We equip repair and assembly workshops. Each fitter needs a free-standing workbench with a lockable drawer cabinet under its top, to work on and to keep seven sets of hand tools in.

1. We will buy 2,000 a year. Factory cost: at most 450 dollars, complete.
2. The bench stands in a bay 800 mm wide and 800 mm deep, with its drawers shut. The working surface is at least 0.4 m² and lines up with neighbouring benches, 840 mm high, within 10 mm.
3. The top carries 300 kg spread evenly. It takes hammering, doesn't mark workpieces and can be sanded fresh. At least 40 mm of its front edge is free underneath for hand clamps.
4. Each tool set lies in a tray 380 mm wide, 450 mm deep and 50 mm high, and weighs up to 25 kg with its tray. Each tray has its own drawer, which opens by at least 450 mm.
5. A drawer is opened about 20 times a day for ten years. It can be gripped anywhere along its width, and no handle stands out to catch clothing.
6. The bench may not be fixed to floor or wall. It must not tip, whichever drawers the user tries to open, even when someone leans on an open one with 100 N.
7. One key secures all drawers. A locked drawer withstands a pull of 200 N. After a key is lost, the lock can be changed from outside.
8. Floors are uneven by up to 15 mm under one bench. A broom needs 150 mm of height under the cabinet.
9. The workshops are heated, with humidity that changes over the year, and there is oil and metal dust about.
10. Two people carry the empty bench, so it weighs at most 75 kg.

## Design

**1. What the bench holds up**

The top carries 300 kg, seven trays make 175 kg, and the bench itself may weigh 75 kg. That is 550 kg, or about 1.35 kN on each of four feet. The top sits slightly to the rear, and an open drawer loads the front, so I take 1.5 kN for any foot. The harder case is one full drawer right out with a person leaning on it.

**2. The cabinet braces the legs**

A cabinet that stands on the floor would be simplest, but the broom rules it out. A separate frame with cross rails would carry a hanging cabinet, but it adds steel to a bench with a tight mass limit. So the cabinet is the cross-member: two panel legs, 1.5 mm steel, are bolted to its sides near the corners, 510 mm apart in depth and 587 mm in height. Its underside is 175 mm above the floor. As the cabinet holds the posts, the panels between them can have windows of 400 x 600 mm, which save 5.7 kg.

Each leg's edges are folded into posts of 35 x 40 mm. Eight M6 bolts pass through them into weld nuts in the cabinet. If the cabinet took the whole top load too, each would carry about 540 x 9.81 / 8 = 660 N, or 33 N/mm² on its 20 mm² of thread section. Steel sleeves in the posts keep the bolts from crushing them.

**3. Seven trays between broom and top**

Under a 35 mm top and over 150 mm of clearance, 655 mm are left. The cabinet takes 630 mm. Rails of 43 mm at top and bottom leave an opening of 544 mm, which gives seven drawers a pitch of 76 mm. The boxes reach 66 mm up from the front's lower edge, with 61 mm from the floor's beads to the rim.

Plain sliding runners would be cheap. With a 525 mm box out by 450 mm, only 75 mm stays inside, and the load's centre hangs 188 mm in front. The front edge then bears 281 x (188 + 75) / 75 = 985 N, sliding, 20 times a day. I choose standard ball slides, 45 x 500 mm, full extension, rated 45 kg a pair; a full drawer weighs 28.6 kg. They need 12.7 to 13.5 mm a side and get 13.1 mm bare, 12.9 mm coated.

Slides 45 mm high at a pitch of 76 mm leave 31 mm between them. Lock and interlock reach the drawers there.

**4. A grip along the whole front**

Handles may not stand out, so each front is folded inward: a face of 38 mm, a 30 degree slope, a riser, and a ledge that turns down as a hemmed lip. It leaves 16 mm for the fingers and costs the drawer 20 mm of depth.

**5. Keeping three full drawers from pulling it over**

The bench's weight rights it with 73 x 9.81 x 0.253 = 181 Nm about the front feet. One full drawer at 500 mm takes about 80 Nm, and 100 N on its front another 100 x 0.52 = 52 Nm. That holds. Two drawers and the lean make 212 Nm, and the bench falls.

Ballast against all seven would need (560 + 52 - 181) / (9.81 x 0.5) = 88 kg at the back. So only one drawer may open. Six bars stand on each other behind the left stile, one between each two drawers. An opening drawer's rim lifts the bars above it by 7.5 mm, and their heads block the higher drawers after 3 mm. The same rim covers the bar below with a gap of 1.5 mm, so a lower drawer can't lift the stack and stops after about 10 mm.

**6. One key, seven teeth**

Seven separate locks would cost more and take seven turns. A standard 19 mm snap-in cylinder, whose core changes from the front, swings a pin 7 mm off its axis through 90 degrees. This lowers a bar by 2 x 7 x sin 45° = 9.9 mm. Its seven teeth drop 7.9 mm past the tops of the drawers' right rims. A pull presses the rim on the tooth and the tooth on the stile, not on the cylinder. An open drawer's rim stands under its tooth, so the key turns only when all are shut.

**7. A top that swells**

Steel marks workpieces and laminate can't be sanded, so the top is solid beech, 700 x 700 x 35 mm, oiled. Between the legs it bends with 2,943 x 595 / 8 = 219,000 Nmm, which is 1.5 N/mm². Its staves run side to side, so it swells front to back: about 1.2% for four points of moisture, or 2.4 mm at the outer screws, 196 mm from the middle. These stand in slots that allow 5 mm each way. Round holes near the middle locate the top. All screws go up through flanges outside the legs, where a driver reaches them.

**8. Making it at 2,000 a year**

The cost aim puts tools where the numbers are, and none elsewhere.
- Drawer boxes (14,000 a year): 1 mm steel, blanked and beaded in a die, folded.
- Drawer fronts (14,000): one constant section, so roll-formed.
- Interlock bars (12,000) and foot plates (8,000): stamped.
- Foot caps (8,000): moulded in soft TPE.
- Legs, cabinet sheets, uprights, lock bar: laser and press brake. One pan serves as floor and, turned over, as roof; one upright fits all four places.
- Top: sawn from a glued panel, routed, drilled, oiled.
- Sleeves: sawn from tube.
- Bought: slides, lock, M10 levelling feet rated 400 kg, nuts, rivets, bolts, screws.
- Legs, cabinet and drawers are powder coated after welding; the sliding bars are zinc plated.

**9. Putting it together**

1. Weld the nuts to the pans and the uprights to the sides; join sides, floor and roof; plug-weld the back from behind.
2. Weld the fronts to the boxes, and foot plates and sleeves into the legs. Coat everything.
3. Lay the interlock bars and lock bar into their guides through the drawer opening, and push in the lock.
4. Rivet the slides' outer rails to the uprights, which shuts the bars in, and the inner rails to the drawers.
5. Fit caps and feet, bolt on the legs, screw on the top.
6. Push the drawers in one at a time; level the bench; try every drawer and the lock.

**10. Check against the brief**

- Cost: not costed, so the 450 dollars isn't shown; parts, work and tooling are to be added up before release. Standard slides and lock, shared pieces and tooling only for high counts serve it.
- Bay and surface: met, 700 x 700 mm, 0.49 m².
- Height: met, 840 mm on a level floor. On a floor 15 mm out, the top can stand 832 mm above the highest foot's place and 847 mm above the lowest, as the posts end high enough for the feet to screw in by 8 mm. Posts 5 mm longer would make it 852 mm, 2 mm too much.
- 300 kg on the top: met by calculation. On a levelled bench the foot plates see about 58 N/mm². Not every fitter will level it before loading, and if it rocks on two feet this doubles to 116 N/mm², against a yield of 235. Plates of 4 mm would see 116 x (6/4)² = 260 N/mm², so they are 6 mm thick. The feet are rated 400 kg, as each then bears 2 x 1.5 kN, or 306 kg.
- Surface: beech can be sanded; hammering is to be tested.
- Clamp edge: met, 52 mm.
- Trays: met, 421 x 503 x 61 mm inside, between rivet heads and above the beads.
- Opening: met, 500 mm. The top's overhang hides the rear 75 mm of an open drawer from above.
- 25 kg a drawer: within the slides' rating; floor sag, and the slides under a lean at the front, are to be tested.
- Ten years' use: to be tested.
- Grip: met, full width and flush.
- Tipping: met with one drawer out, 181 against 132 Nm, or about 138 Nm with the tray pushed to the front. Forcing a second drawer is to be tested. At full travel the rims end 11 mm behind the wedge's tip, so a hard pull may overrun the slides by 10 mm and still free no second drawer. In a cabinet 10 mm shallower they would leave only 1 mm.
- One key, changed from outside: met.
- 200 N on a locked drawer: not met yet by calculation; to be tested with a thicker lock bar. With the rim bearing in mid-overlap the tooth sees about 220 N/mm² against 235, which is little reserve. If a skewed drawer bears on the tooth's tip, it sees 200 x 12 / 7.33 = 327 N/mm² and yields. So the lock bar, now 2 mm, must be thicker before release: 2.5 mm would bring this to 209 N/mm².
- Uneven floor: met, the feet screw out 20 mm with the nut's thread still full.
- Broom: met, 175 mm.
- Humidity: met by calculation. Oil and dust: to be tested; the steel is coated, but nothing is sealed, and fine dust will reach the greased guides.
- Mass: met by calculation, about 73 kg: 71.9 kg of parts and 1.3 kg of powder, 11 m² at 0.12 kg. The 14 full-extension slides alone weigh 10 kg. The windows in the leg panels take off 2 x 0.24 x 11.8 = 5.7 kg; with plain panels the bench would weigh 79 kg. With the drawers lifted out, about 48 kg remain to carry. Thick sheet and dense beech can eat up the 2 kg to spare, so a finished bench is to be weighed.

design.py (build123d, millimetres) builds the pieces and their assembly, and ends with product, the parts list, where each made piece names the folder of its shop programs. Its other words: bodies: what moves as one, the first standing still; joins: how the copies of a body hold; joints: a tree, each at 0 in the pose drawn; after: joints that move first; holds_by: the pair that keeps a setting, or hand, or load; flexible: thin and springy; stops: copies that meet at the end of a range; loops: pins that close a linkage; followers: pushed along until they touch; order: each copy with the way it comes from, and how far; show: about six seconds of the product at work; comes_out: pulls right out; slack: loose by nature, but captive; along: threaded on before the wire is fixed; in_place: wound, tied or threaded where it sits; carries: the load of its use; yearly: how many are made in a year; spec: the ratings, loads, sizes and flows of such a product; aside: pushed off its place meanwhile.

FILE: design.py
"""Workbench: a beech top on two panel legs, with a lockable seven-drawer steel cabinet between them."""
from math import cos, radians, sin, tan

from build123d import *


# Sheet; every bend but the drawers' hem has an inside radius of one thickness
THIN, THICK = 1.0, 1.5  # cabinet and drawers; legs and uprights
BAR_T, INTERLOCK_T, PLATE = 2.0, 2.5, 6.0  # lock bar; interlock bars; foot plates
LAP, CLEAR = 20, 3  # flanges for spot welds, and the room beside them

# Cabinet, with its front at y = 0
HEIGHT, TOP_T = 840, 35
CAB_W, CAB_H, DEPTH = 525, 630, 550
RAIL, STILE = 43, 37
CAB_TOP = HEIGHT - TOP_T
CAB_MID = CAB_TOP - CAB_H / 2
OPEN_W, OPEN_H = CAB_W - 2 * STILE, CAB_H - 2 * RAIL
PAN_FLANGE = 40
UPRIGHT_X = OPEN_W / 2 + THIN  # the faces that carry the slides
HAT_W, HAT_FLANGE = 40, 16  # uprights
STILE_D, STILE_LIP = 24, 12
PLUG_WELD, PLUG_WELDS, PLUG_PITCH = 6, 6, 90  # holes along each edge of the back

# Legs
POST_W, POST_D = 35, 40
POST_X = (CAB_W + POST_W) / 2
POST_Y = (POST_D / 2, DEPTH - POST_D / 2)
PANEL_Z, PANEL_LIP, RELIEF = 40, 14, 3
WINDOW_W, WINDOW_H, WINDOW_CORNER = 400, 600, 20  # in the middle of the panel, to save mass
TOP_FLANGE = 38  # turned outward under the worktop
BOLT_D, BOLT_L, BOLT_HOLE = 6, 45, 7.5  # ISO 7045 M6
BOLT_Z = (CAB_H - RAIL) / 2  # above and below the cabinet's middle
POST_PLAY = 0.4  # of sleeves and foot plates in a post
SLEEVE_D, SLEEVE_WALL, SLEEVE_L = 14, 3, POST_W - 2 * THICK - POST_PLAY
NUT_M6, NUT_M10 = (6, 10, 5, 8), (10, 17, 8, 12.5)  # DIN 929 weld nuts: thread, flats, height, pilot hole
CAP_Z, CAP_H, CAP_WALL = 22, 29, 2.5
CAP_GRIP, CAP_DRAFT, CAP_HOLE = 0.3, 0.5, 12
RIB_GRIP, RIB_Z, RIB_H = 1.0, 23, 3  # the rib inside a cap's mouth
PLATE_W, PLATE_D, PLATE_CORNER = POST_W - 2 * THICK - POST_PLAY, POST_D - 2 * THICK, 2
LEG_Z = CAP_Z + CAP_WALL
FOOT_D, FOOT_H, FOOT_RIM, FOOT_AF, FOOT_M, FOOT_PITCH, FOOT_STUD = 35, 14, 5, 17, 10, 1.5, 40

# Worktop
TOP_W, TOP_D, OVERHANG, EASE, CORNER = 700, 700, 52, 1.5, 3
TOP_Y = TOP_D / 2 - OVERHANG
SCREW_OUT, FIXED_Y, SLOTTED_Y = 27.5, 56, 196  # screws, from a leg's outer face and from its middle
SCREWS = [(s * (CAB_W / 2 + POST_W + SCREW_OUT), DEPTH / 2 + y) for s in (-1, 1) for y in (-SLOTTED_Y, -FIXED_Y, FIXED_Y, SLOTTED_Y)]
SCREW_D, SCREW_L, SCREW_HOLE, SCREW_SLOT, PILOT_D, PILOT_L = 5, 30, 7, 15, 3.5, 30

# Slides: standard 45 x 500 side-mounted ball slides, 12.7 thick; their rear bumpers hold a drawer shut
SLIDE_H, SLIDE_L, SLIDE_DEEP, SLIDE_T = 45, 500, 12.7, 1.2
MIDDLE_H, INNER_H, BALL, TRACK_Z, SLIDE_HOLE = 37.4, 29.8, 3.5, 7.6, 4.5
OUTER_HOLES, INNER_HOLES = (37, 261, 453), (35, 250, 465)  # back from the front end
OUTER_RIVETS, INNER_RIVETS = OUTER_HOLES[::2], INNER_HOLES[::2]
SLIDE_Y, SLIDE_PLAY = 35, 0.4  # the standard's side space is 12.7 to 13.5; the coats take 0.16 of the play
RIVET_D, RIVET_HOLE = 4, 4.3  # 4 mm blind rivets; the hole is 4.1 when coated

# Drawers, with the lower edge of the front at z = 0
DRAWERS, PITCH = 7, 76
FRONT_W, FRONT_H, FACE_H, LIP_H = OPEN_W - 3, 71, 38, 13
PULL_D, PULL_SLOPE, HEM = 20, 30, 8  # they leave 16 mm for the fingers
PULL_RISE = (PULL_D - THIN) * tan(radians(PULL_SLOPE))
LOWEST, SLIDE_Z = 225, 27  # the lowest drawer above the floor; a slide above its drawer's lower edge
LEVELS = [LOWEST + i * PITCH for i in range(DRAWERS)]
BOX_W = 2 * (UPRIGHT_X - SLIDE_DEEP - SLIDE_PLAY)
BOX_D, BOX_H, RIM, RIM_LIP = 525, 66, 10, 6
RIM_END, TAIL_Z = 546, 40  # the side rims run on past the back, and stay under lock and interlock at full extension
TAB, TAB_Z, TAB_H, TAB_GAP = 16, 8, 26, 0.1
BEAD_PITCH, BEAD_L, BEAD_W, BEAD_H, BEAD_X = 55, 170, 14, 3, 100
BEADS = [(x, row * BEAD_PITCH) for row in range(-3, 4) for x in ((0,) if row % 2 else (-BEAD_X, BEAD_X))]  # staggered

# Guides: the slot between each stile's lip and the front upright, shut by the slides. The bars in it reach out over the drawers' rims
GUIDE_PLAY, NOSE = 0.6, 11  # on each side of a bar; past the uprights' faces
BAR_FRONT, BAR_REAR = STILE_D + GUIDE_PLAY, SLIDE_Y + OUTER_RIVETS[0] - HAT_W / 2 - GUIDE_PLAY
BAR_DEEP = CAB_W / 2 - THIN - THICK - UPRIGHT_X - GUIDE_PLAY

# Interlock, on the left: a stack of bars, one between each two drawers. The rim of an opening drawer covers the bar below it, so that
# no lower drawer can lift the stack, and wedges up the bars above it, whose heads then stand before the rims of the upper drawers
HEAD_GAP, WEDGE_Y, WEDGE_REAR, WEDGE_FRONT = 1.5, 35, 40, 45  # under a rim's lip; the wedge's tip and flanks
DIE_PILOT = 5
LIFT = RIM_LIP + HEAD_GAP
WEDGE_Z = BOX_H - LIFT  # above its drawer's lower edge
HEAD_H, WEDGE_H = WEDGE_Z - SLIDE_Z - SLIDE_H / 2, 11  # the head hangs on the slide that passes under it

# Lock, on the right: a standard 19 mm snap-in cylinder with flats 16 apart, fitted and re-keyed from the front.
# A quarter turn of its pin lowers a bar, whose seven teeth drop in front of the drawers' rims
LOCK_X, LOCK_Z = OPEN_W / 2 + 15, 646
LOCK_D, LOCK_FLAT, LOCK_L, LOCK_HEAD, LOCK_HEAD_H, PLUG_D = 19, 16, 20, 23, 2.5, 13
LOCK_PLAY = 0.4  # the coat leaves the standard's 0.2
CLIP_W, CLIP_L, CLIP_T, CLIP_ROOT, CLIP_BARB = 5, 18, 0.5, 4, 0.7
TURN, CRANK, PIN_D, PIN_L = 90, 7, 4, 10
STROKE = 2 * CRANK * sin(radians(TURN / 2))
PIN_X, PIN_Z = CRANK * cos(radians(TURN / 2)), STROKE / 2  # unlocked
KEY_W, KEY_T, KEY_EYE, KEY_HOLE = 7.5, 2, 23, 5
RING_D, RING_WIRE, RING_T = 18, 1.5, 2.2
RING_DROP = (RING_D - RING_WIRE) / 2 + 1.5  # from a key's eye to the middle of the ring
PIN_PLAY, OVERRUN = 0.4, 1.5  # across the pin's slot, and at its ends
TOOTH_H, TOOTH_Z = 11, BOX_H + 2  # its underside above the drawer's lower edge, unlocked
BAR_TAB, BAR_TABS = 40, (-2.5 * PITCH, 0.5 * PITCH, 2.5 * PITCH)
BAR_Z = LEVELS[DRAWERS // 2] + TOOTH_Z + TOOTH_H / 2
RIM_STARTS = (BAR_REAR + CLEAR, BAR_FRONT + BAR_T + CLEAR)  # left and right: just behind interlock and tooth

UP, DOWN = (Align.CENTER, Align.CENTER, Align.MIN), (Align.CENTER, Align.CENTER, Align.MAX)


def folded(t, *middle_line):
    """Section of a sheet that is bent at each corner of its middle line."""
    points = [Vector(point) for point in middle_line]
    ways = [(b - a).normalized() for a, b in zip(points, points[1:])]
    with BuildSketch() as section:
        with BuildLine():
            for side in (Vector(0, 0, t / 2), Vector(0, 0, -t / 2)):
                here = points[0] + side.cross(ways[0])
                Line(points[0], here)
                for corner, a, b in zip(points[1:], ways, ways[1:]):
                    setback = 1.5 * t * a.cross(b).length / (1 + a.dot(b))
                    flat = Line(here, corner - a * setback + side.cross(a))
                    here = TangentArc(flat @ 1, corner + b * setback + side.cross(b), tangent=a) @ 1
                Polyline(here, points[-1] + side.cross(ways[-1]), points[-1])
        make_face()
    return section.sketch


# ---------------------------------------------------------------- worktop
def make_worktop():
    """Cut as a whole from a glued panel of finger-jointed beech staves, which run along x. Origin in the middle of the underside."""
    with BuildPart() as top:
        with BuildSketch():
            RectangleRounded(TOP_W, TOP_D, CORNER)
        extrude(amount=TOP_T)
        chamfer(top.edges().filter_by(Plane.XY), EASE)
        with Locations(*[(x, y - TOP_Y) for x, y in SCREWS]):
            Cylinder(PILOT_D / 2, PILOT_L, align=UP, mode=Mode.SUBTRACT)
    return top.part


# ---------------------------------------------------------------- legs
def make_leg():
    """Origin on the floor, under the middle of the outer face."""
    t, end = THICK, DEPTH / 2
    outer, inner, between = -t / 2, t / 2 - POST_W, end - POST_D - RELIEF
    with BuildPart() as leg:
        with BuildSketch(Plane.XY.offset(LEG_Z)):  # panel and posts
            add(folded(t, (inner, POST_D - end), (inner, t / 2 - end), (outer, t / 2 - end),
                       (outer, end - t / 2), (inner, end - t / 2), (inner, end - POST_D)))
        extrude(amount=CAB_TOP - LEG_Z)
        with BuildSketch(Plane.YZ):  # room for the two flanges, and slits for the caps
            with Locations((0, CAB_TOP)):
                Rectangle(2 * (between + RELIEF), 6 * t)
            with Locations((0, CAP_Z)):
                Rectangle(2 * (between + RELIEF), 2 * (CAP_H + 1))
        extrude(amount=-t, mode=Mode.SUBTRACT)
        with BuildSketch(Plane.XZ):  # top flange, and bottom flange with its lip
            add(folded(t, (TOP_FLANGE, CAB_TOP - t / 2), (outer, CAB_TOP - t / 2), (outer, PANEL_Z + t / 2),
                       (inner, PANEL_Z + t / 2), (inner, PANEL_Z + t - PANEL_LIP)))
        extrude(amount=between, both=True)
        with BuildSketch(Plane.XY.offset(CAB_TOP)):  # slots let the top swell and shrink
            with Locations((SCREW_OUT, -FIXED_Y), (SCREW_OUT, FIXED_Y)):
                Circle(SCREW_HOLE / 2)
            with Locations((SCREW_OUT, -SLOTTED_Y), (SCREW_OUT, SLOTTED_Y)):
                SlotOverall(SCREW_SLOT, SCREW_HOLE, rotation=90)
        extrude(amount=-t, mode=Mode.SUBTRACT)
        with BuildSketch(Plane.YZ):
            with Locations((0, CAB_MID)), GridLocations(DEPTH - POST_D, 2 * BOLT_Z, 2, 2):
                Circle(BOLT_HOLE / 2)
            with Locations((0, (PANEL_Z + CAB_TOP) / 2)):
                RectangleRounded(WINDOW_W, WINDOW_H, WINDOW_CORNER)
        extrude(amount=-POST_W, mode=Mode.SUBTRACT)
    return leg.part


def make_foot_plate():
    # Closes the end of a post and carries the foot's weld nut
    with BuildPart() as plate:
        with BuildSketch():
            RectangleRounded(PLATE_W, PLATE_D, PLATE_CORNER)
            Circle(NUT_M10[3] / 2, mode=Mode.SUBTRACT)
        extrude(amount=PLATE)
    return plate.part


def make_sleeve():
    # Welded to both walls of a post, which it keeps the leg bolt from crushing
    with BuildPart() as sleeve:
        Cylinder(SLEEVE_D / 2, SLEEVE_L)
        Hole(SLEEVE_D / 2 - SLEEVE_WALL)
    return sleeve.part


def make_foot_cap():
    """A soft sleeve, stretched over the end of the post."""
    w, d = POST_W - CAP_GRIP, POST_D - CAP_GRIP
    with BuildPart() as cap:
        with BuildSketch():
            RectangleRounded(w + 2 * CAP_WALL, d + 2 * CAP_WALL, CAP_WALL + 0.5)
        extrude(amount=CAP_H, taper=-CAP_DRAFT)
        fillet(cap.edges().group_by(Axis.Z)[0], 1)
        with BuildSketch(Plane.XY.offset(CAP_WALL)):
            RectangleRounded(w, d, 0.5)
        extrude(amount=CAP_H, taper=-CAP_DRAFT, mode=Mode.SUBTRACT)
        Hole(CAP_HOLE / 2)
        with BuildSketch(Plane.XY.offset(RIB_Z)):
            RectangleRounded(w + CAP_WALL, d + CAP_WALL, 0.5)
            RectangleRounded(POST_W - RIB_GRIP, POST_D - RIB_GRIP, 0.5, mode=Mode.SUBTRACT)
        extrude(amount=RIB_H)
        ledges = cap.faces().filter_by(Axis.Z).filter_by_position(Axis.Z, RIB_Z - 1, RIB_Z + RIB_H + 1)
        chamfer([edge for ledge in ledges for edge in ledge.inner_wires()[0].edges()], 0.4)
    return cap.part


# ---------------------------------------------------------------- cabinet
def make_pan():
    """Floor, and turned over the roof. Its front flange is the rail."""
    t, side = THIN, CAB_W / 2 - 1.5 * THIN
    with BuildPart() as pan:
        with BuildSketch(Plane.YZ):
            add(folded(t, (LAP, RAIL - t / 2), (t / 2, RAIL - t / 2), (t / 2, t / 2),
                       (DEPTH - 1.5 * t, t / 2), (DEPTH - 1.5 * t, LAP)))
        extrude(amount=side - 1.5 * t, both=True)
        with Locations((0, t / 2, RAIL / 2)):  # the rail covers the edges of the sides
            Box(CAB_W, t, RAIL - 4 * t)
        with BuildSketch(Plane.XZ.offset(-2 * t)):
            add(folded(t, (-side, PAN_FLANGE), (-side, t / 2), (side, t / 2), (side, PAN_FLANGE)))
        extrude(amount=5 * t - DEPTH)
        with BuildSketch(Plane.YZ):
            with Locations(*[(y, RAIL / 2) for y in POST_Y]):
                Circle(NUT_M6[3] / 2)
        extrude(amount=CAB_W, both=True, mode=Mode.SUBTRACT)
    return pan.part


def make_left_side():
    """Origin halfway up the outer front corner. The front edge is folded into the stile."""
    t = THIN
    with BuildPart() as side:
        with BuildSketch():
            add(folded(t, (STILE - STILE_LIP, STILE_D - t / 2), (STILE - t / 2, STILE_D - t / 2), (STILE - t / 2, t / 2),
                       (t / 2, t / 2), (t / 2, DEPTH - 1.5 * t), (LAP, DEPTH - 1.5 * t)))
        extrude(amount=OPEN_H / 2, both=True)
        with Locations((t / 2, (DEPTH - t) / 2, 0)):
            Box(t, DEPTH - 5 * t, CAB_H)
        with BuildSketch(Plane.YZ):
            with Locations((DEPTH / 2, 0)), GridLocations(DEPTH - POST_D, 2 * BOLT_Z, 2, 2):
                Circle(BOLT_HOLE / 2)
        extrude(amount=t, mode=Mode.SUBTRACT)
    return side.part


def make_right_side():
    with BuildPart() as side:
        add(make_left_side(), rotation=(0, 180, 0))
        with BuildSketch(Plane.XZ):  # standard cam lock hole, 19.2 with flats 16.2 apart when coated
            with Locations((LOCK_X - CAB_W / 2, LOCK_Z - CAB_MID)):
                Circle((LOCK_D + LOCK_PLAY) / 2)
                Rectangle(2 * LOCK_D, LOCK_FLAT + LOCK_PLAY, mode=Mode.INTERSECT)
        extrude(amount=-THIN, mode=Mode.SUBTRACT)
    return side.part


def make_back():
    # Lapped on the rear flanges of sides and pans, and plug-welded from behind through its holes
    with BuildPart() as back:
        with BuildSketch():
            RectangleRounded(CAB_W - 2 * THIN, CAB_H - 2 * THIN, 3)
            with GridLocations(CAB_W - LAP - 2 * THIN, PLUG_PITCH, 2, PLUG_WELDS):
                Circle(PLUG_WELD / 2, mode=Mode.SUBTRACT)
            with GridLocations(PLUG_PITCH, CAB_H - LAP - 2 * THIN, PLUG_WELDS, 2):
                Circle(PLUG_WELD / 2, mode=Mode.SUBTRACT)
        extrude(amount=THIN)
    return back.part


def make_upright():
    # Hat section on the side wall, with the slides on x = 0. Pins of the welding jig hold it by its rivet holes
    t = THICK
    foot, web = CAB_W / 2 - THIN - UPRIGHT_X - t / 2, (HAT_W - t) / 2
    with BuildPart() as upright:
        with BuildSketch():
            add(folded(t, (foot, -HAT_W / 2 - HAT_FLANGE), (foot, -web), (t / 2, -web),
                       (t / 2, web), (foot, web), (foot, HAT_W / 2 + HAT_FLANGE)))
        extrude(amount=OPEN_H / 2 - CLEAR, both=True)
        with BuildSketch(Plane.YZ):
            with Locations(*[(0, z + SLIDE_Z - CAB_MID) for z in LEVELS]):
                Circle(RIVET_HOLE / 2)
        extrude(amount=t, mode=Mode.SUBTRACT)
    return upright.part


# ---------------------------------------------------------------- drawers
def make_drawer_front():
    """Bottom flange, face, slope, riser, ledge and hemmed lip."""
    t = THIN
    riser, ledge, hem = PULL_D - t / 2, FRONT_H - t / 2, FRONT_H - LIP_H + 1.5 * t
    with BuildPart() as front:
        with BuildSketch(Plane.YZ):
            with Locations((1.5 * t, hem)):
                Circle(1.5 * t)
                Circle(t / 2, mode=Mode.SUBTRACT)
                Rectangle(3 * t, 3 * t, align=(Align.CENTER, Align.MIN), mode=Mode.SUBTRACT)
            with Locations((2 * t, hem)):
                Rectangle(t, HEM - 1.5 * t, align=Align.MIN)
            add(folded(t, (LAP, t / 2), (t / 2, t / 2), (t / 2, FACE_H), (riser, FACE_H + PULL_RISE),
                       (riser, ledge), (t / 2, ledge), (t / 2, hem)))
        extrude(amount=FRONT_W / 2, both=True)
    return front.part


def make_drawer_box():
    # One blank: floor, sides with returned rims, back, and four corner tabs for spot welds
    t = THIN
    x, floor, rim, back = (BOX_W - t) / 2, 1.5 * t, BOX_H - t / 2, BOX_D - 1.5 * t - TAB_GAP
    front, rear, lip, edge, crease = 3 * t, back - 1.5 * t, x + RIM, BOX_H - RIM_LIP, FACE_H - 1.5 * t
    with BuildPart() as box:
        with BuildSketch(Plane.XZ.offset(-front)):
            add(folded(t, (-lip, edge), (-lip, rim), (-x, rim), (-x, floor), (x, floor), (x, rim), (lip, rim), (lip, edge)))
        extrude(amount=front - RIM_END)
        with BuildSketch(Plane.YZ):  # the sides follow the slope of the pull and butt on its riser, and end in tails
            Polygon((t, crease), (PULL_D, crease + PULL_RISE), (PULL_D, BOX_H), (t, BOX_H), align=None)
            with Locations((rear, 0)):
                Rectangle(RIM_END - rear, TAIL_Z, align=Align.MIN)
        extrude(amount=BOX_W, both=True, mode=Mode.SUBTRACT)
        for s, start in zip((-1, 1), RIM_STARTS):  # room for the interlock and the lock's tooth
            with Locations((s * x, 0, edge)):
                Box(3 * RIM, 2 * start, RIM_LIP, align=UP, mode=Mode.SUBTRACT)
        with BuildSketch(Plane.YZ):
            add(folded(t, (front, floor), (back, floor), (back, rim), (BOX_D - t + RIM, rim)))
        extrude(amount=x - 1.5 * t, both=True)
        with BuildSketch(Plane.XY.offset(TAB_Z)):
            add(folded(t, (x - TAB, 1.5 * t), (x, 1.5 * t), (x, BOX_D - t / 2), (x - TAB, BOX_D - t / 2)))
            mirror(about=Plane.YZ)
        extrude(amount=TAB_H)
        for level, mode in ((2 * t, Mode.ADD), (t, Mode.SUBTRACT)):  # beads stiffen the floor
            with BuildSketch(Plane.XY.offset(level)):
                with Locations((0, BOX_D / 2)), Locations(*BEADS):
                    SlotOverall(BEAD_L + 2 * BEAD_H, BEAD_W + 2 * BEAD_H)
            extrude(amount=BEAD_H, taper=45, mode=mode)
        with BuildSketch(Plane.YZ):
            with Locations(*[(SLIDE_Y + y, SLIDE_Z) for y in INNER_RIVETS]):
                Circle(RIVET_HOLE / 2)
        extrude(amount=BOX_W, both=True, mode=Mode.SUBTRACT)
    return box.part


# ---------------------------------------------------------------- interlock and central lock
def make_interlock_bar():
    # A strip folded into head, back and wedge. x = 0 is the uprights' face, z = 0 the wedge's tip
    t, rear, front = INTERLOCK_T, radians(WEDGE_REAR), radians(WEDGE_FRONT)
    back, end = BAR_REAR - t / 2, BAR_FRONT + t / 2 * sin(front)
    tip = 2 * t - 1.5 * t * cos((front - rear) / 2) / cos((front + rear) / 2)  # where the flanks' middle lines meet
    head = (BAR_FRONT, PITCH - t / 2), (back, PITCH - t / 2)
    wedge = (WEDGE_Y, tip), (end, tip + (WEDGE_Y - end) * tan(front))
    with BuildPart() as bar:
        with BuildSketch(Plane.YZ.offset(-BAR_DEEP)):
            add(folded(t, *head, (back, tip + (back - WEDGE_Y) * tan(rear)), *wedge))
        extrude(amount=BAR_DEEP - GUIDE_PLAY)
        with BuildSketch(Plane.YZ.offset(-GUIDE_PLAY)):  # noses of head and wedge; the slide passes between them
            add(folded(t, *head, (back, PITCH - HEAD_H)))
            add(folded(t, (WEDGE_Y + (WEDGE_H - tip) / tan(rear), WEDGE_H), *wedge))
        extrude(amount=GUIDE_PLAY + NOSE)
        with Locations(Plane.XZ), Locations((-BAR_DEEP / 2, PITCH / 2)):  # for the die's pilots and the plater's hook
            Hole(DIE_PILOT / 2)
    return bar.part


def make_lock_bar():
    # An angle with a tooth for each drawer. x = 0 is the uprights' face, z = 0 the middle of the middle tooth
    t = BAR_T
    inner, outer, web, root = GUIDE_PLAY + t / 2, BAR_DEEP - t / 2, BAR_FRONT + t / 2, GUIDE_PLAY + 2.5 * t
    with BuildPart() as bar:
        with BuildSketch():
            add(folded(t, (root, web), (outer, web), (outer, BAR_REAR)))
        extrude(amount=((DRAWERS - 1) * PITCH + TOOTH_H) / 2, both=True)
        for z in BAR_TABS:  # they run behind the slides
            with BuildSketch(Plane.XY.offset(z)):
                add(folded(t, (inner, BAR_REAR), (inner, web), (root, web)))
            extrude(amount=BAR_TAB / 2, both=True)
        with BuildSketch(Plane.XZ.offset(-BAR_FRONT)):
            with Locations(((root - NOSE) / 2, 0)), GridLocations(0, PITCH, 1, DRAWERS):
                Rectangle(root + NOSE, TOOTH_H)
        extrude(amount=-t)
        with BuildSketch(Plane.XZ.offset(-BAR_FRONT)):  # the lock's pin runs in this slot
            with Locations((LOCK_X - UPRIGHT_X + (PIN_X + CRANK) / 2, LOCK_Z + PIN_Z - BAR_Z)):
                SlotCenterToCenter(CRANK - PIN_X + 2 * OVERRUN, PIN_D + PIN_PLAY)
        extrude(amount=-t, mode=Mode.SUBTRACT)
    return bar.part

# ---------------------------------------------------------------- bought parts
def make_lock_barrel():
    with BuildPart() as barrel:
        Cylinder(LOCK_D / 2, LOCK_L, align=DOWN)
        Box(LOCK_D, LOCK_FLAT, 2 * LOCK_L, mode=Mode.INTERSECT)
        with GridLocations(LOCK_FLAT + LOCK_D, 0, 2, 1):  # grooves for the clips
            Box(LOCK_D, CLIP_W + 0.2, CLIP_L, align=DOWN, mode=Mode.SUBTRACT)
        Cylinder(LOCK_HEAD / 2, LOCK_HEAD_H, align=UP)
        fillet(barrel.edges().group_by(Axis.Z)[-1], 2)
        Hole(PLUG_D / 2 + 0.05)
    return barrel.part


def make_lock_plug():
    with BuildPart() as plug:
        with Locations((0, 0, LOCK_HEAD_H)):
            Cylinder(PLUG_D / 2, LOCK_HEAD_H + LOCK_L + 0.2, align=DOWN)
            Box(KEY_T + 0.3, KEY_W + 0.3, LOCK_L + 0.5, align=DOWN, mode=Mode.SUBTRACT)
        with Locations((0, 0, -LOCK_L - 0.2)):
            Cylinder(LOCK_FLAT / 2, 2, align=DOWN)
            with Locations((PIN_X, PIN_Z)):
                Cylinder(PIN_D / 2, PIN_L, align=DOWN)
    return plug.part

def make_lock_clip():
    root, tip = LOCK_FLAT / 2, (LOCK_D + LOCK_PLAY) / 2 + CLIP_BARB
    with BuildPart() as clip:
        with BuildSketch(Plane.XZ):
            Polygon((root, -CLIP_L), (root + CLIP_T, -CLIP_L), (root + CLIP_T, CLIP_ROOT - CLIP_L),
                    (tip, -THIN), (tip - CLIP_T, -THIN), (root, CLIP_ROOT - CLIP_L), align=None)
        extrude(amount=CLIP_W / 2, both=True)
    return clip.part


def make_key():
    """Origin in its eye; the blade points to -z."""
    shoulder = LOCK_HEAD_H - KEY_EYE
    with BuildPart() as key:
        with BuildSketch(Plane.YZ):
            with Locations((0, -6.5)):
                Ellipse(11, 12)
            with Locations((0, shoulder)):
                Rectangle(KEY_W + 4, 6, align=(Align.CENTER, Align.MIN))
                Rectangle(KEY_W, LOCK_L, align=(Align.CENTER, Align.MAX))
            with Locations((KEY_W / 2 + 0.4, shoulder - LOCK_L / 2)), GridLocations(0, 3, 1, 5):  # cuts for the wafers
                RegularPolygon(1.5, 4, mode=Mode.SUBTRACT)
            Circle(KEY_HOLE / 2, mode=Mode.SUBTRACT)
        extrude(amount=KEY_T / 2, both=True)
    return key.part


def make_key_ring():
    with BuildPart() as ring:
        with BuildSketch(Plane.XZ):
            with Locations(((RING_D - RING_WIRE) / 2, 0)):
                RectangleRounded(RING_WIRE, RING_T, 0.5)
        revolve(axis=Axis.Z)
    return ring.part


def slide_rail(height, web, lip, turned, back, front):
    """A rail's channel. The slide lies on z = 0 and opens toward +x."""
    low, deep = min(web, lip), abs(lip - web)
    with BuildPart() as rail:
        with BuildSketch(Plane.YZ.offset(back)):
            with Locations((0, low + deep / 2)):
                Rectangle(height, deep)
                Rectangle(height - 2 * SLIDE_T, deep - 2 * SLIDE_T, mode=Mode.SUBTRACT)
            with Locations((0, lip)):
                Rectangle(height - 2 * SLIDE_T - 2 * turned, 3 * SLIDE_T, mode=Mode.SUBTRACT)
        extrude(amount=front - back)
        fillet(rail.edges().filter_by(Axis.X).group_by(Axis.Z)[0 if web < lip else -1], SLIDE_T)
    return rail.part


def ball_tracks(x, outer, inner):
    return Locations(*[Location((x, s * (outer + inner - 2 * SLIDE_T) / 4, TRACK_Z), (0, 90, 0)) for s in (-1, 1)])


def make_outer_rail():
    with BuildPart() as rail:
        add(slide_rail(SLIDE_H, 0, SLIDE_DEEP - 1.8, 1.5, -SLIDE_L, 0))
        with ball_tracks(-SLIDE_L / 2, SLIDE_H, MIDDLE_H):
            Cylinder(BALL / 2 + 0.05, SLIDE_L, mode=Mode.SUBTRACT)
        with Locations((1.5 - SLIDE_L, 0, 0)):  # rear bumper
            Box(3, SLIDE_H / 3, SLIDE_DEEP - 0.5, align=UP)
        with Locations(*[(-x, 0) for x in OUTER_HOLES]):
            Hole(SLIDE_HOLE / 2)
    return rail.part


def make_middle_rail():
    with BuildPart() as rail:
        add(slide_rail(MIDDLE_H, 3.4, SLIDE_DEEP - 1.4, 1.5, 3 - SLIDE_L, -1))
        with Locations(*[(-x, 0) for x in OUTER_HOLES]):  # windows for the rivet gun's long nosepiece
            Hole(5)
        with ball_tracks(-0.74 * SLIDE_L, SLIDE_H, MIDDLE_H):
            Cylinder(BALL / 2, 0.44 * SLIDE_L)
        with ball_tracks(-0.26 * SLIDE_L, MIDDLE_H, INNER_H):
            Cylinder(BALL / 2, 0.44 * SLIDE_L)
    return rail.part


def make_inner_rail():
    with BuildPart() as rail:
        add(slide_rail(INNER_H, SLIDE_DEEP, 5.2, 0, 3 - SLIDE_L, 0))
        with ball_tracks(-SLIDE_L / 2, MIDDLE_H, INNER_H):
            Cylinder(BALL / 2 + 0.05, SLIDE_L, mode=Mode.SUBTRACT)
        with Locations(*[(-x, 0) for x in INNER_HOLES]):
            Hole(SLIDE_HOLE / 2)
    return rail.part


def make_rivet(grip):
    """Blind rivet, as set, with the stub of its mandrel."""
    r, head, bulb = RIVET_D / 2, 4.2, 2.9
    with BuildPart() as rivet:
        with BuildSketch(Plane.XZ):
            Polygon((0, -grip - 4), (r, -grip - 4), (bulb, -grip - 1.5), (bulb, -grip), (r, -grip), (r, 0),
                    (head, 0), (head, 0.6), (1.5, 1.7), (0, 1.7), align=None)
        revolve(axis=Axis.Z)
    return rivet.part


def make_weld_nut(thread, flats, height, pilot):
    with BuildPart() as nut:
        with BuildSketch():
            RegularPolygon(flats / 2, 6, major_radius=False)
        extrude(amount=height)
        Cylinder(pilot / 2 - 0.05, 0.8, align=DOWN)
        Hole(thread / 2)
    return nut.part


def make_leg_bolt():
    with BuildPart() as bolt:
        Cylinder(BOLT_D, 4.6, align=UP)
        fillet(bolt.edges().group_by(Axis.Z)[-1], 2.7)
        with Locations((0, 0, 4.6)), PolarLocations(0, 2, angular_range=180):  # cross recess
            Box(6.4, 1.2, 2.5, align=DOWN, mode=Mode.SUBTRACT)
        Cylinder(BOLT_D / 2, BOLT_L, align=DOWN)
    return bolt.part


def make_top_screw():
    with BuildPart() as screw:
        with BuildSketch(Plane.XZ):
            Polygon((0, -SCREW_L), (SCREW_D / 2, 6 - SCREW_L), (SCREW_D / 2, 0), (6, 0), (6, 1.2), (3, 3), (0, 3), align=None)
        revolve(axis=Axis.Z)
        with BuildSketch(Plane.XY.offset(3)):
            RegularPolygon(2, 6)
        extrude(amount=-2, mode=Mode.SUBTRACT)
    return screw.part


def make_foot_stud():
    with BuildPart() as stud:
        with Locations((0, 0, 3)):
            Cylinder(FOOT_M / 2, FOOT_STUD + FOOT_H - 3, align=UP)
            Cylinder(FOOT_D / 3, 2, align=UP)  # its flat head spreads the load inside the base
        chamfer(stud.edges().group_by(Axis.Z)[-1], 0.6 * FOOT_PITCH)
    return stud.part


def make_foot_base():
    with BuildPart() as base:
        Cylinder(FOOT_D / 2, FOOT_RIM, align=UP)
        fillet(base.edges().filter_by(GeomType.CIRCLE), 1.5)
        with Locations((0, 0, FOOT_RIM)):
            Cone(0.4 * FOOT_D, 0.6 * FOOT_AF, 2, align=UP)
        with BuildSketch():
            RegularPolygon(FOOT_AF / 2, 6, major_radius=False)
        extrude(amount=FOOT_H)
        add(make_foot_stud(), mode=Mode.SUBTRACT)
    return base.part


# ---------------------------------------------------------------- places; pairs are numbered left, then right
SIDES = (-1, 1)
POSTS = [(s * POST_X, y) for s in SIDES for y in POST_Y]
BOLTS = [(s, y, CAB_MID + z) for z in (-BOLT_Z, BOLT_Z) for s in SIDES for y in POST_Y]
SLIDES = [(s, z + SLIDE_Z) for z in LEVELS for s in SIDES]
RING_AT = (LOCK_X, -KEY_EYE, LOCK_Z - RING_DROP)


def across(s, x, y, z):
    """A place on side s, with its z axis pointing outward."""
    return Location((s * x, y, z), (0, 90 * s, 0))


if __name__ == "__main__":
    leg, foot_plate, sleeve, foot_cap, leg_bolt = make_leg(), make_foot_plate(), make_sleeve(), make_foot_cap(), make_leg_bolt()
    foot_nut, pan_nut, foot_stud, foot_base = make_weld_nut(*NUT_M10), make_weld_nut(*NUT_M6), make_foot_stud(), make_foot_base()
    pan, upright, drawer_front, drawer_box = make_pan(), make_upright(), make_drawer_front(), make_drawer_box()
    outer_rail, middle_rail, inner_rail = make_outer_rail(), make_middle_rail(), make_inner_rail()
    rail_rivet, drawer_rivet = make_rivet(SLIDE_T + THICK), make_rivet(SLIDE_T + SLIDE_PLAY + THIN)
    interlock_bar, lock_clip, key, top_screw = make_interlock_bar(), make_lock_clip(), make_key(), make_top_screw()
    slides = [Plane((s * UPRIGHT_X, SLIDE_Y, z), (0, -1, 0), (-s, 0, 0)).location for s, z in SLIDES]
    lock, flip = Location((LOCK_X, 0, LOCK_Z), (90, 0, 0)), Rot(180, 0, 0)
    assembly = Compound(children=[
        Location((0, TOP_Y, CAB_TOP)) * make_worktop(),  # Worktop-1
        *[Location((x, y, CAB_TOP - THICK)) * flip * top_screw for x, y in SCREWS],  # Top screw
        *[Location((s * (CAB_W / 2 + POST_W), DEPTH / 2, 0), (0, 0, 90 - 90 * s)) * leg for s in SIDES],  # Leg
        *[Location((x, y, LEG_Z + NUT_M10[2])) * foot_plate for x, y in POSTS],  # Foot plate
        *[Location((x, y, LEG_Z + NUT_M10[2])) * flip * foot_nut for x, y in POSTS],  # Foot nut
        *[Location((x, y, CAP_Z)) * foot_cap for x, y in POSTS],  # Foot cap
        *[Location((x, y, 0)) * foot_stud for x, y in POSTS],  # Foot stud
        *[Location((x, y, 0)) * foot_base for x, y in POSTS],  # Foot base
        *[across(s, POST_X + POST_PLAY / 2, y, z) * sleeve for s, y, z in BOLTS],  # Sleeve
        *[across(s, CAB_W / 2 + POST_W, y, z) * leg_bolt for s, y, z in BOLTS],  # Leg bolt
        *[across(s, CAB_W / 2 - 2 * THIN, y, z) * flip * pan_nut for s, y, z in BOLTS],  # Pan nut
        Location((0, 0, CAB_TOP - CAB_H)) * pan,  # Pan-1
        Location((0, 0, CAB_TOP), (0, 180, 0)) * pan,  # Pan-2
        Location((-CAB_W / 2, 0, CAB_MID)) * make_left_side(),  # Left side-1
        Location((CAB_W / 2, 0, CAB_MID)) * make_right_side(),  # Right side-1
        Location((0, DEPTH, CAB_MID), (90, 0, 0)) * make_back(),  # Back-1
        *[Location((s * UPRIGHT_X, SLIDE_Y + y, CAB_MID), (0, 0, 90 - 90 * s)) * upright for s in SIDES for y in OUTER_RIVETS],  # Upright
        *[Location((0, 0, z)) * drawer_front for z in LEVELS],  # Drawer front
        *[Location((0, 0, z)) * drawer_box for z in LEVELS],  # Drawer box
        *[place * outer_rail for place in slides],  # Outer rail
        *[place * middle_rail for place in slides],  # Middle rail
        *[place * inner_rail for place in slides],  # Inner rail
        *[place * Pos(-x, 0, SLIDE_T) * rail_rivet for place in slides for x in OUTER_RIVETS],  # Rail rivet
        *[place * Pos(-x, 0, SLIDE_DEEP + SLIDE_PLAY + THIN) * drawer_rivet for place in slides for x in INNER_RIVETS],  # Drawer rivet
        *[Location((-UPRIGHT_X, 0, z + WEDGE_Z)) * interlock_bar for z in LEVELS[:-1]],  # Interlock bar
        Location((UPRIGHT_X, 0, BAR_Z)) * make_lock_bar(),  # Lock bar-1
        lock * make_lock_barrel(),  # Lock barrel-1
        lock * make_lock_plug(),  # Lock plug-1
        *[lock * Rot(0, 0, angle) * lock_clip for angle in (0, 180)],  # Lock clip
        lock * Pos(0, 0, KEY_EYE) * key,  # Key-1
        Location(RING_AT) * Pos(0, 0, -RING_DROP) * key,  # Key-2
        Location(RING_AT, (90, 0, 0)) * make_key_ring(),  # Key ring-1
    ])


# ---------------------------------------------------------------- product
def copies(name, group, size):
    """The names in the group-th run of size copies of a piece."""
    return [f"{name}-{group * size + k + 1}" for k in range(size)]


def made(material, finish, *names, **more):
    return {name: {"folder": name.lower().replace(" ", "_"), "material": material, "finish": finish, **more} for name in names}


def bought(name, what, material, finish, grams, *thread):
    entry = {"bought": what, "material": material, "finish": finish, "grams": grams}
    if thread:
        male, d, pitch, start, end = thread
        entry["threads"] = [{"male": male, "d": d, "pitch": pitch, "from": [0, 0, start], "to": [0, 0, end]}]
    return {name: entry}


def put(names, way, travel):
    return {"put": names, "from": way, "travel": travel}


PAINT, ZINC = "#2f3135 paint", "zinc steel"
SLIDE = "ball-bearing drawer slide 45 x 500, full extension, hold-in detent, 45 kg"
LOCK = "snap-in central lock 19 x 20 with drive pin and front-removable core, 90 deg, detent 0.1 Nm at both ends, 2 keys"
FOOT = "levelling foot, fixed base M10 x 40, base 35, steel head in nylon, 400 kg"
RIVET = {"bought": "steel blind rivet 4 x 8, dome, zinc steel, grip 2.5 to 4.5", "material": "mild steel", "finish": ZINC, "grams": 1.1, "set": True}
WALLS = [("Left side-1", *copies("Upright", 0, 2)), ("Right side-1", *copies("Upright", 1, 2))]
SLEEVES = [copies("Sleeve", k, 2) + copies("Sleeve", k + 2, 2) for k in (0, 1)]
FOOT_IN, FOOT_OUT = [360 * travel / FOOT_PITCH for travel in (FOOT_H - CAP_Z, FOOT_H + FOOT_STUD - LEG_Z + 1)]
NUMBERS = range(1, DRAWERS + 1)  # drawers, from the bottom
STACK = NUMBERS[:-1]  # interlock bars, each above the drawer of its number
X, Y, Z = [1, 0, 0], [0, 1, 0], [0, 0, 1]
LEFT, FRONT, BELOW = [-1, 0, 0], [0, -1, 0], [0, 0, -1]


def runs(body, on, slide):
    """One stage of a ball slide: half the drawer's travel, between stops inside the unit."""
    s, z = SLIDES[slide]
    return {"name": body, "type": "slide", "on": on, "moves": body, "axis": FRONT, "range": [0, SLIDE_L / 2],
            "at": [s * (UPRIGHT_X - SLIDE_DEEP / 2), SLIDE_Y, z]}


def opened(number, travel):
    return {f"{joint} {number}": travel / 2 for joint in ("left rail", "right rail", "drawer")}


product = {
    "name": "Workbench with seven-drawer cabinet",
    "yearly": 2000,
    "pieces": {
        **made("beech", "beech", "Worktop"),
        **made("steel DC01", PAINT, "Leg", "Pan", "Left side", "Right side", "Back", "Upright", "Drawer front", "Drawer box"),
        **made("mild steel S235", PAINT, "Foot plate", "Sleeve"),
        **made("TPE", "black plastic", "Foot cap"),
        **made("mild steel S235", "blackened steel", "Lock bar"),  # black zinc: its top tooth lies behind the gap over the top drawer
        **made("steel DC01", ZINC, "Interlock bar"),
        # Leg bolts go in with thread locker; foot studs and the bars' guides are greased
        "Leg bolt": {"bought": f"ISO7045 M{BOLT_D}x{BOLT_L}", "finish": ZINC},
        **bought("Top screw", "flange-head wood screw 5 x 30", ZINC, ZINC, 4, True, SCREW_D, -2.25, 0, -SCREW_L),
        **bought("Pan nut", "hexagon weld nut DIN 929 M6, unplated", "mild steel", PAINT, 2.5, False, BOLT_D, 1, -0.8, NUT_M6[2]),
        **bought("Foot nut", "hexagon weld nut DIN 929 M10, unplated", "mild steel", PAINT, 10, False, FOOT_M, FOOT_PITCH, -0.8, NUT_M10[2]),
        **bought("Foot stud", FOOT, ZINC, ZINC, 35, True, FOOT_M, FOOT_PITCH, FOOT_H, FOOT_H + FOOT_STUD),
        **bought("Foot base", FOOT, "pa6", "black plastic", 6),
        **bought("Outer rail", SLIDE, ZINC, ZINC, 268),
        **bought("Middle rail", SLIDE, ZINC, ZINC, 254),
        **bought("Inner rail", SLIDE, ZINC, ZINC, 203),
        "Rail rivet": RIVET,
        "Drawer rivet": RIVET,
        **bought("Lock barrel", LOCK, "zinc die-cast", "chrome", 21),
        **bought("Lock plug", LOCK, "zinc die-cast", "chrome", 20),
        "Lock clip": {"bought": LOCK, "material": "spring steel", "finish": ZINC, "grams": 0.3, "flexible": True},
        **bought("Key", LOCK, "brass, nickel-plated", "nickel", 7),
        **bought("Key ring", "key ring 18 x 1.5", "spring steel, nickel plated", "nickel", 1.2),
    },
    "bodies": {
        "frame": ["Pan-1"],
        **{f"left rail {n}": [f"Middle rail-{2 * n - 1}"] for n in NUMBERS},
        **{f"right rail {n}": [f"Middle rail-{2 * n}"] for n in NUMBERS},
        **{f"drawer {n}": [f"Drawer box-{n}", f"Drawer front-{n}", *copies("Inner rail", n - 1, 2), *copies("Drawer rivet", n - 1, 4)] for n in NUMBERS},
        **{f"interlock {n}": [f"Interlock bar-{n}"] for n in STACK},
        "bar": ["Lock bar-1"],
        "plug": ["Lock plug-1"],
        "key": ["Key-1", "Key ring-1"],
        "spare key": ["Key-2"],
        **{f"foot {n}": [f"Foot stud-{n}", f"Foot base-{n}"] for n in (1, 2, 3, 4)},
    },
    "joins": [
        # spot welds, made while the back is open; the ends of the stiles are tacked to the rails
        *[[side, other, "weld"] for side, front, rear in WALLS for other in (front, rear, "Pan-1", "Pan-2")],
        # plug welds
        *[["Back-1", other, "weld"] for other in ("Left side-1", "Right side-1", "Pan-1", "Pan-2")],
        # spot welds at the tabs and the floor, and a stitch weld where each side meets the riser.
        *[[f"Drawer front-{n}", f"Drawer box-{n}", "weld"] for n in NUMBERS],
        # projection welds
        *[[nut, f"Pan-{k + 1}", "weld"] for k in (0, 1) for nut in copies("Pan nut", k, 4)],
        *[[f"Foot nut-{n}", f"Foot plate-{n}", "weld"] for n in (1, 2, 3, 4)],
        # MIG welds
        *[[part, f"Leg-{k + 1}", "weld"] for k in (0, 1) for part in copies("Foot plate", k, 2) + SLEEVES[k]],
        # stretched on
        *[[cap, f"Leg-{k + 1}", "press"] for k in (0, 1) for cap in copies("Foot cap", k, 2)],
        *[[clip, "Right side-1", "snap"] for clip in copies("Lock clip", 0, 2)],
        ["Key ring-1", "Key-1", "linked"],
    ],
    "joints": [
        # A drawer opens only with the lock at 0 and the other six shut, and the lock turns only with all shut. A drawer draws
        # both its middle rails along at once, not right before left, and comes off at the slides' release catches
        *[joint for n in NUMBERS for joint in (
            runs(f"right rail {n}", "frame", 2 * n - 1), runs(f"drawer {n}", f"right rail {n}", 2 * n - 1),
            {**runs(f"left rail {n}", "frame", 2 * n - 2), "after": {f"right rail {n}": SLIDE_L / 2}})],
        # Each interlock bar stands on the one below, and rises with it
        *[{"name": f"interlock {n}", "type": "slide", "on": f"interlock {n - 1}" if n > 1 else "frame", "moves": f"interlock {n}",
           "at": [-UPRIGHT_X, WEDGE_Y, LEVELS[n - 1] + WEDGE_Z], "axis": Z, "range": [0, LIFT]} for n in STACK],
        {"name": "lock", "type": "hinge", "on": "frame", "moves": "plug", "at": [LOCK_X, 0, LOCK_Z], "axis": Y, "range": [0, TURN],
         "holds_by": ["Lock plug-1", "Lock barrel-1"]},  # the lock's own detent; the bar's weight turns it with 0.03 Nm
        {"name": "bar", "type": "slide", "on": "frame", "moves": "bar", "at": [LOCK_X, BAR_FRONT, LOCK_Z], "axis": BELOW, "range": [0, STROKE]},
        # The key comes out at either end of its turn, and the spare key swings freely on the ring
        {"name": "key", "type": "slide", "on": "plug", "moves": "key", "at": [LOCK_X, 0, LOCK_Z], "axis": FRONT, "range": [0, LOCK_L], "comes_out": True},
        {"name": "spare key", "type": "hinge", "on": "key", "moves": "spare key", "at": RING_AT, "axis": FRONT, "range": [0, TURN], "slack": True},
        # A foot stays on the floor as it is screwed out, and the bench rises
        *[{"name": f"foot {n}", "type": "screw", "on": "frame", "moves": f"foot {n}", "at": [x, y, LEG_Z], "axis": BELOW, "pitch": FOOT_PITCH,
           "range": [FOOT_IN, FOOT_OUT], "comes_out": True} for n, (x, y) in enumerate(POSTS, 1)],
    ],
    "stops": [{"joint": f"foot {n}", "at": FOOT_IN, "between": [f"Foot base-{n}", f"Foot cap-{n}"]} for n in (1, 2, 3, 4)],
    "loops": [{"between": ["bar", "plug"], "type": "slot", "at": [LOCK_X + PIN_X, BAR_FRONT + BAR_T / 2, LOCK_Z + PIN_Z], "axis": Y, "along": X}],
    "followers": [{"joint": f"interlock {n}", "between": [f"Interlock bar-{n}", f"Drawer box-{n}"], "toward": -1} for n in STACK],
    # Cabinet, legs and drawers are coated when welded, before anything else goes onto them
    "order": [
        *[{"group": name, "steps": [{"put": [f"Pan-{k + 1}"]}, *[
            {"put": copies("Pan nut", 2 * k + side, 2), "path": [[-10 * s, 0, 0], [0, 10, 0], [0, 0, way * RAIL]]} for side, s in enumerate(SIDES)]]}
          for k, (name, way) in enumerate((("floor", 1), ("roof", -1)))],
        *[{"group": f"wall {k}", "steps": [{"put": [side]}, put(uprights, [-SIDES[k], 0, 0], 40)]} for k, (side, *uprights) in enumerate(WALLS)],
        *[{"group": f"plate {n}", "steps": [{"put": [f"Foot plate-{n}"]}, put([f"Foot nut-{n}"], BELOW, 10)]} for n in (1, 2, 3, 4)],
        *[{"group": f"leg {k}", "steps": [
            {"put": [f"Leg-{k + 1}"]}, put([f"@plate {2 * k + 1}"], BELOW, 20), put([f"@plate {2 * k + 2}"], BELOW, 20),
            put(SLEEVES[k][0::2], Y, 40), put(SLEEVES[k][1::2], FRONT, 40), put(copies("Foot cap", k, 2), BELOW, 40),
            *[put([f"Foot stud-{n}", f"Foot base-{n}"], BELOW, 50) for n in (2 * k + 1, 2 * k + 2)]]} for k in (0, 1)],
        *[{"group": f"box {n}", "steps": [
            {"put": [f"Drawer box-{n}"]}, put([f"Drawer front-{n}"], FRONT, 30),
            *[step for k, out, inward in ((2 * n - 2, LEFT, X), (2 * n - 1, X, LEFT))
              for step in (put([f"Inner rail-{k + 1}"], out, 20), put(copies("Drawer rivet", k, 2), inward, 15))]]} for n in NUMBERS],
        {"put": ["@floor"]}, put(["@wall 0"], Z, 60), put(["@wall 1"], Z, 60), put(["@roof"], Z, 60), put(["Back-1"], Y, 20),
        # The bars are laid into their guides from the drawer opening; the lock's hole shows the slot that its pin enters
        *[{"put": [f"Interlock bar-{n}"], "path": [[50, 0, 0], [0, -60, 0]]} for n in STACK],
        {"put": ["Lock bar-1"], "path": [[-50, 0, 0], [0, -60, 0]]},
        put(["Lock barrel-1", "Lock plug-1", *copies("Lock clip", 0, 2)], FRONT, 40),
        *[put([f"Outer rail-{k + 1}", f"Middle rail-{k + 1}"], [-s, 0, 0], 30) for k, (s, z) in enumerate(SLIDES)],
        *[put([name for k in range(side, 2 * DRAWERS, 2) for name in copies("Rail rivet", k, 2)], way, 25) for side, way in ((0, X), (1, LEFT))],
        *[step for k, way in ((0, LEFT), (1, X))
          for step in (put([f"@leg {k}"], way, 20), put(copies("Leg bolt", k, 2) + copies("Leg bolt", k + 2, 2), way, 55))],
        put(["Worktop-1"], Z, 20), put(copies("Top screw", 0, len(SCREWS)), BELOW, 40),
        *[{**put([f"@box {n}"], FRONT, DEPTH + 10), "aside": {f"Interlock bar-{k}": [0, 0, LIFT] for k in STACK[n - 1:]}} for n in NUMBERS],
        put(["Key-1"], FRONT, 30), {"put": ["Key ring-1"], "in_place": "threaded"}, {"put": ["Key-2"], "along": "Key ring-1"},
    ],

    "show": [
        {"move": opened(6, SLIDE_L), "seconds": 1.2},
        {"move": opened(6, 0), "seconds": 1},
        {"move": opened(2, 0.7 * SLIDE_L), "seconds": 1},
        {"move": opened(2, 0), "seconds": 0.8},
        {"move": {"lock": TURN, "spare key": TURN}, "seconds": 1},
        {"move": {"lock": 0, "spare key": 0}, "seconds": 1},
    ],
    # 700 kg a square metre on the top, and 25 kg in each drawer; the interlock lets only one drawer out
    "carries": [{"on": ["Worktop-1"], "newtons": 3400}, {"on": [f"Drawer box-{DRAWERS}"], "newtons": 250},
                {"on": copies("Drawer box", 0, DRAWERS - 1), "newtons": 250 * (DRAWERS - 1)}],
    "spec": {"size": [TOP_W, TOP_D, HEIGHT], "work": [{"drive": "lock", "by": "finger", "out": "bar", "travel": STROKE, "newtons": 10}]},
}
